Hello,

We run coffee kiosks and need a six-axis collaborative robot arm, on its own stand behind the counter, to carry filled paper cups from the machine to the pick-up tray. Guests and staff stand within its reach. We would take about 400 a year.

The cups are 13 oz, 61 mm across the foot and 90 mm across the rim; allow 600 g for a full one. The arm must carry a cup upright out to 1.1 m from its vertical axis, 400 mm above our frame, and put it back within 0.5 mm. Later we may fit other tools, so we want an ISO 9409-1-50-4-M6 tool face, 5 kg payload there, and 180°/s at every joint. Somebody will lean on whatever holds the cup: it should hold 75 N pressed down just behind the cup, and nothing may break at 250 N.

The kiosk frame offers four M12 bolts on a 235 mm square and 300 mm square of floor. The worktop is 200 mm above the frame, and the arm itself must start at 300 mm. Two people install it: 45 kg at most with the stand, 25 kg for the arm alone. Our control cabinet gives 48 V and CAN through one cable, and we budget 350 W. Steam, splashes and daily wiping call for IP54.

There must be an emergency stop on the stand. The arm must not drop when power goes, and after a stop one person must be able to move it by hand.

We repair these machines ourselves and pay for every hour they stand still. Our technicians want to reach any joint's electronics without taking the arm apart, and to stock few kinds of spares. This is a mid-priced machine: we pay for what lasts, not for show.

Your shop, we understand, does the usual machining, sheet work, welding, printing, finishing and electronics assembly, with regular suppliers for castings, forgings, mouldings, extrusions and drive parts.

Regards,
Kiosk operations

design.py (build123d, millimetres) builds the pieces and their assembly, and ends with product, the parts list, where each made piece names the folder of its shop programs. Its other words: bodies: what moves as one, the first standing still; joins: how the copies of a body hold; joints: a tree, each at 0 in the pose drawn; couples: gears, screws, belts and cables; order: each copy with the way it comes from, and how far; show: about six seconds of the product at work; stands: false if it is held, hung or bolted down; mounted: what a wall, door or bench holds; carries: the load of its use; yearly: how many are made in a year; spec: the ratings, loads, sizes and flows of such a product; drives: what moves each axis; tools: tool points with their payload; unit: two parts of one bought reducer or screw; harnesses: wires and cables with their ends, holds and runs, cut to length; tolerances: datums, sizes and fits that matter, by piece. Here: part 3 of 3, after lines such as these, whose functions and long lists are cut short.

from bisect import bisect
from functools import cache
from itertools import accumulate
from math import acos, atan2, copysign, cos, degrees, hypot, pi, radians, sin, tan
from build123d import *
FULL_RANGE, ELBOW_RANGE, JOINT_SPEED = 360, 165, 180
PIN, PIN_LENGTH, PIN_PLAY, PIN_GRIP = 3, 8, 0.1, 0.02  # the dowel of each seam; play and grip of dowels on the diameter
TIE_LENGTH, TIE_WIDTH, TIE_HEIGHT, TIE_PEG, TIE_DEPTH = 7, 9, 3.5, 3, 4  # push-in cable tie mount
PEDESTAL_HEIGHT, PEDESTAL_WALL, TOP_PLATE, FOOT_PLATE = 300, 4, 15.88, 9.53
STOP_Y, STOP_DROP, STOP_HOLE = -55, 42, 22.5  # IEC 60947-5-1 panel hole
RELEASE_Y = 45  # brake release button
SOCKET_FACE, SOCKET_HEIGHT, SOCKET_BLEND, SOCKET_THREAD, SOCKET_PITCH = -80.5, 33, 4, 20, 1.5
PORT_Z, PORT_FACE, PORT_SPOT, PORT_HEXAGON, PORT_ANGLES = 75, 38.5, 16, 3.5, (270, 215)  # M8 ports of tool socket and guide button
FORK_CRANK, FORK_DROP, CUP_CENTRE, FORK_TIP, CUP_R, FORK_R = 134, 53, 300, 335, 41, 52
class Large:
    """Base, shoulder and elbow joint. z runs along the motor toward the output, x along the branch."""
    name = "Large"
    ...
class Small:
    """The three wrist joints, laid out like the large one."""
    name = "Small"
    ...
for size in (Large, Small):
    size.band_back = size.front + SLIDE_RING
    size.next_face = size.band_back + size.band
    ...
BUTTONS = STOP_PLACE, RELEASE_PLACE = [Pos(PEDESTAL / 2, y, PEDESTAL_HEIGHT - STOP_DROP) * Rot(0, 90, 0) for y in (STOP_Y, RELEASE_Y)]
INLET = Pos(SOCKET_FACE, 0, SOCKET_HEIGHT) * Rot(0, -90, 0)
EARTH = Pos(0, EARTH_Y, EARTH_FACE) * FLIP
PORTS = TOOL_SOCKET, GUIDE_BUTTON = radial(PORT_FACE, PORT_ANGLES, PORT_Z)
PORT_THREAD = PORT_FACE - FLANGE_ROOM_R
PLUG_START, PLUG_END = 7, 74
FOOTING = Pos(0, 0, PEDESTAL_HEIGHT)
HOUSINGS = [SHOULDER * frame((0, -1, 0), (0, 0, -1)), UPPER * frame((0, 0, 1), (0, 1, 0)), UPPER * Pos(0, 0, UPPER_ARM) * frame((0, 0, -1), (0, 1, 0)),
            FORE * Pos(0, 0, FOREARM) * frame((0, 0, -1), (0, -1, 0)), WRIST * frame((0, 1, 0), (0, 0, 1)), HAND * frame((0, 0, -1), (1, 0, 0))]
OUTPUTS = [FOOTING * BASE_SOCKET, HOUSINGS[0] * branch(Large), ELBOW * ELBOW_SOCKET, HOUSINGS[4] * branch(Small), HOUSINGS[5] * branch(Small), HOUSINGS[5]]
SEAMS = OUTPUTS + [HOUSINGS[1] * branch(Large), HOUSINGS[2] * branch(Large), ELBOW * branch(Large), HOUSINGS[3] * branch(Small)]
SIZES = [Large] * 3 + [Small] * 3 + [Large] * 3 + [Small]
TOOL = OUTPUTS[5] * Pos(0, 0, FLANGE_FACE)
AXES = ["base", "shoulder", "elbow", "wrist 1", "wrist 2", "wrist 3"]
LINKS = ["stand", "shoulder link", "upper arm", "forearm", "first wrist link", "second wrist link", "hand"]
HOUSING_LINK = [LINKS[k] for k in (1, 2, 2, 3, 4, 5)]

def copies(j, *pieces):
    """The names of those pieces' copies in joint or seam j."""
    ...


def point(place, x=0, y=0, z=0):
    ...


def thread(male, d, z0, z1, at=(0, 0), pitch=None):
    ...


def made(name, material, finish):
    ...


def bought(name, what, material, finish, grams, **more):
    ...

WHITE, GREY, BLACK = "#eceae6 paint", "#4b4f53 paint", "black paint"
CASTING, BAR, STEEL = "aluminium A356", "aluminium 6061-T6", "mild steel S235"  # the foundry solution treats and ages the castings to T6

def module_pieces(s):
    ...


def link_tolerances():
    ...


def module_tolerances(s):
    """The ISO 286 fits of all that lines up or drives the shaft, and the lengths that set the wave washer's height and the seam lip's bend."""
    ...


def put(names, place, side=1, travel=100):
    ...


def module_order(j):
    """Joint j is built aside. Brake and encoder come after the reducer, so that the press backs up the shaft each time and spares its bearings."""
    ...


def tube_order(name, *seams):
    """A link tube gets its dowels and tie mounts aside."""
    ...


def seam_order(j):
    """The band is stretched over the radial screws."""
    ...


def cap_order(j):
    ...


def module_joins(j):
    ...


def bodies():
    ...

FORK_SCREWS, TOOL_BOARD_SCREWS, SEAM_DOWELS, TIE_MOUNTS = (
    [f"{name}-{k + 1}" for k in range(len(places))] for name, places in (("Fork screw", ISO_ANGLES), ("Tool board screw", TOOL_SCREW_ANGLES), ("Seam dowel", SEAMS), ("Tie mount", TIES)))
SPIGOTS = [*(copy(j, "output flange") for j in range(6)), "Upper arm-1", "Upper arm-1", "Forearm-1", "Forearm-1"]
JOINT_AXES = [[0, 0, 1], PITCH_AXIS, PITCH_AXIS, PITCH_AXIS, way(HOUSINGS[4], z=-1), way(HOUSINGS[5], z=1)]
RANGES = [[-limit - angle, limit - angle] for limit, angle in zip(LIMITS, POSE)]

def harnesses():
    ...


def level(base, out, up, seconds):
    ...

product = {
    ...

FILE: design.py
    "pieces": {
        **made("Pedestal foot", STEEL, BLACK),
        **made("Pedestal column", STEEL, BLACK),
        **made("Pedestal top", STEEL, BLACK),
        **made("Base", CASTING, WHITE),
        **made("Upper arm", CASTING, GREY),
        **made("Elbow", CASTING, WHITE),
        **made("Forearm", CASTING, GREY),
        **made("Tool flange", BAR, WHITE),
        **made("Cup fork", CASTING, "#6f777f paint"),
        **made("Fork pilot", BAR, "aluminium"),
        **made("Tool board", "FR4", "green plastic"),
        **made("Large gap pad", "silicone", "grey rubber"),  # ceramic-filled thermal pad, 5 W/m K, tacky on one side
        **module_pieces(Large),
        **module_pieces(Small),
        **bought("Emergency stop button", "emergency stop button 22 mm, two NC contacts, 24 V 2 A", "PA6", "#c8202c plastic", 40, threads=[thread(True, 22, 0, -14, pitch=1)]),
        **bought("Brake release button", "guarded hold-to-run push button 22 mm, two NO contacts, 24 V 2 A", "PA6", "black plastic", 35, threads=[thread(True, 22, 0, -14, pitch=1)]),
        **bought("Stop button lock ring", "knurled lock ring M22x1", "PA6", "black plastic", 3, threads=[thread(False, 22, -PEDESTAL_WALL, -PEDESTAL_WALL - 6, pitch=1)]),
        **bought("Base socket", "M23 panel socket with leads, 4 power contacts of 30 A and 4 signal contacts, earth joined to the shell", "zinc", "black plastic", 45,
                 threads=[thread(True, SOCKET_THREAD, 0, -12, pitch=SOCKET_PITCH), thread(True, 23, PLUG_START, 16, pitch=1)]),
        **bought("Arm plug", "screened M23 cable plug, 4 power contacts of 30 A and 4 signal contacts", "PA6", "black plastic", 90, threads=[thread(False, 23, PLUG_START, 16, pitch=1)]),
        **bought("Dust cap", "tethered dust cap for an M23 socket", "TPE", "#c8202c plastic", 6),
        **bought("Tool socket", "M8 panel socket with leads, 8 contacts, 30 V 1.5 A", "brass", "chrome", 7,
                 threads=[thread(True, 8, 0, -PORT_THREAD, pitch=1), thread(True, 8, PORT_HEXAGON, PORT_HEXAGON + 4, pitch=1)]),
        **bought("Tool socket cap", "sealing cap for an M8 socket", "PA6", "black plastic", 1, threads=[thread(False, 8, 0, 4, pitch=1)]),
        **bought("Guide button", "sealed M8 push button with leads, one NO contact, 24 V 0.1 A", "brass", "chrome", 6, threads=[thread(True, 8, 0, -PORT_THREAD, pitch=1)]),
        **bought("Tie mount", f"push-in fir-tree cable tie mount for a {TIE_PEG} mm hole", "PA6", "black plastic", 0.3),
        **bought("Cable clip", "self-adhesive cable clip for a 5 mm cable", "PA6", "black plastic", 1),
        "Base bolt": {"bought": "ISO4762 M8x35", "finish": "zinc steel"},
        "Base dowel": {"bought": "ISO2338 6x40"},
        "Tool dowel": {"bought": "ISO2338 6x10"},
        "Seam dowel": {"bought": f"ISO2338 {PIN}x{PIN_LENGTH}"},
        "Earth screw": {"bought": "ISO4762 M4x8"},
        "Tool board screw": {"bought": "ISO4762 M2.5x6"},
        "Fork screw": {"bought": "ISO7380 M6x16", "finish": "zinc steel"},
    },
    "bodies": bodies(),
    # Screws and pillars in metal have medium thread lock, except at the caps, which it would crack; it is not listed
    "joins": [
        ["Pedestal column-1", "Pedestal foot-1", "weld"],  # MIG fillet
        ["Pedestal top-1", "Pedestal column-1", "weld"],  # MIG, ground flush
        ["Base dowel-1", "Pedestal top-1", "press"],
        ["Base dowel-2", "Pedestal top-1", "press"],
        ["Cable clip-1", "Pedestal column-1", "glue"],
        ["Cable clip-2", "Pedestal column-1", "glue"],
        *([name, spigot, "press"] for names in (SEAM_DOWELS, TIE_MOUNTS) for name, spigot in zip(names, SPIGOTS)),
        ["Tool dowel-1", "Tool flange-1", "press"],  # m6 in H7 is a transition fit, and the fork keeps the pin in
        ["Fork pilot-1", "Cup fork-1", "press"],
        ["Dust cap-1", "Base socket-1", "press"],  # the soft eye of its tether is stretched over the socket's neck
        *(join for j in range(6) for join in module_joins(j)),
    ],
    "joints": [
        *({"name": AXES[j], "type": "hinge", "on": LINKS[j], "moves": LINKS[j + 1], "at": point(HOUSINGS[j], z=SIZES[j].gear_seat), "axis": JOINT_AXES[j], "range": RANGES[j]} for j in range(6)),
        *({"name": f"{AXES[j]} rotor", "type": "hinge", "on": HOUSING_LINK[j], "moves": f"{AXES[j]} rotor", "at": point(HOUSINGS[j], z=SIZES[j].stator_front), "axis": JOINT_AXES[j]} for j in range(6)),
    ],
    # The ring turns with the motor; base and shoulder motors ride on the link that they move.
    "couples": [{"follows": f"{AXES[j]} rotor", "drive": AXES[j], "ratio": SIZES[j].ratio * (-1 if j < 2 else 1), "between": copies(j, "wave generator", "circular spline"), "unit": True} for j in range(6)],
    "drives": [{"joint": AXES[j], "by": copies(j, "stator", "rotor"), "rated": SIZES[j].rated, "peak": SIZES[j].peak, "speed": JOINT_SPEED, "brake": True} for j in range(6)],
    "tools": [{"on": "Tool flange-1", "at": point(TOOL), "payload_kg": 5}],
    "carries": [{"on": ["Cup fork-1"], "newtons": 6}],
    "harnesses": harnesses(),
    "order": [
        *(step for j in range(6) for step in module_order(j)),
        tube_order("Upper arm", 6, 7),
        tube_order("Forearm", 8, 9),
        {"group": "flange", "steps": [{"put": ["Tool flange-1"]}, put(["Tool board-1"], TOOL, -1), put(TOOL_BOARD_SCREWS, TOOL, -1), put(["Guide button-1"], OUTPUTS[5] * GUIDE_BUTTON, travel=30),
                                      *(put([name], OUTPUTS[5] * TOOL_SOCKET, travel=30) for name in ("Tool socket-1", "Tool socket cap-1"))]},
        {"group": "fork", "steps": [{"put": ["Cup fork-1"]}, put(["Fork pilot-1"], TOOL, -1, 30)]},
        {"group": "base foot", "steps": [{"put": ["Base-1"]}, put(["Base socket-1"], INLET), put(["Earth screw-1"], EARTH, travel=40)]},
        {"put": ["Pedestal foot-1"]},
        put(["Pedestal column-1"], FOOTING),
        put(["Pedestal top-1"], FOOTING),
        put(["Emergency stop button-1", "Brake release button-1"], STOP_PLACE),
        *({"put": [f"{piece}-{k + 1}"], "path": [[-70, 0, 0], [0, -y, 0], [0, 0, -PEDESTAL_HEIGHT]]}
          for piece in ("Stop button lock ring", "Cable clip") for k, y in enumerate((STOP_Y, RELEASE_Y))),
        put(["Base dowel-1", "Base dowel-2"], FOOTING),
        put(["@base foot"], FOOTING),
        put([f"Base bolt-{k}" for k in (1, 2, 3, 4)], FOOTING),
        put(copies(0, "slide ring"), SEAMS[0], -1), put(["@base joint"], SEAMS[0], -1), *seam_order(0),
        put(copies(1, "slide ring"), SEAMS[1], -1), put(["@shoulder joint"], SEAMS[1], -1), *seam_order(1),
        put(["@upper arm tube"], SEAMS[6], -1), *seam_order(6),
        put(["@elbow joint"], SEAMS[7]), *seam_order(7),
        put(copies(2, "slide ring"), SEAMS[2]), put(["Elbow-1"], SEAMS[2]), *seam_order(2),
        put(["@forearm tube"], SEAMS[8], -1), *seam_order(8),
        put(["@wrist 1 joint"], SEAMS[9]), *seam_order(9),
        put(copies(3, "slide ring"), SEAMS[3]), put(["@wrist 2 joint"], SEAMS[3]), *seam_order(3),
        put(copies(4, "slide ring"), SEAMS[4]), put(["@wrist 3 joint"], SEAMS[4]), *seam_order(4),
        put(copies(5, "slide ring"), SEAMS[5]), put(["@flange"], SEAMS[5]), *seam_order(5),
        *(step for j in range(6) for step in cap_order(j)),
        put(["Tool dowel-1"], TOOL),
        put(["@fork"], TOOL),
        put(FORK_SCREWS, TOOL, travel=30),
        put(["Dust cap-1"], INLET),
        put(["Arm plug-1"], INLET),
    ],
    "show": [{"light": True, "seconds": 0.3}, level(110, 0, -40, 1.1), level(110, 110, -40, 0.5), level(110, 110, 50, 0.5), level(110, -90, 120, 0.8),
             level(-10, 110, 50, 1.8), level(-10, 110, -40, 0.5), level(-10, 0, -40, 0.5), level(-10, 0, 30, 0.3),
             {"move": {"wrist 3": 180}, "seconds": 1.6}, {"move": {"wrist 3": -180}, "seconds": 3.2}],
    "tolerances": link_tolerances() | module_tolerances(Large) | module_tolerances(Small),
    "stands": False,
    "mounted": ["Pedestal foot-1"],  # by four M12 bolts of the kiosk's frame
    # 22 kg for the arm; the 16 kg for pedestal and fork, the power and the IP number are estimates.
    "spec": {"grams": 38000, "volts": 48, "watts": 350, "ip": 54,
             "loads": [{"on": "Cup fork-1", "newtons": newtons, "way": [0, 0, -1], "at": point(TOOL, -FORK_DROP, 0, CUP_CENTRE - FORK_R)} for newtons in (250, 75)]},
}
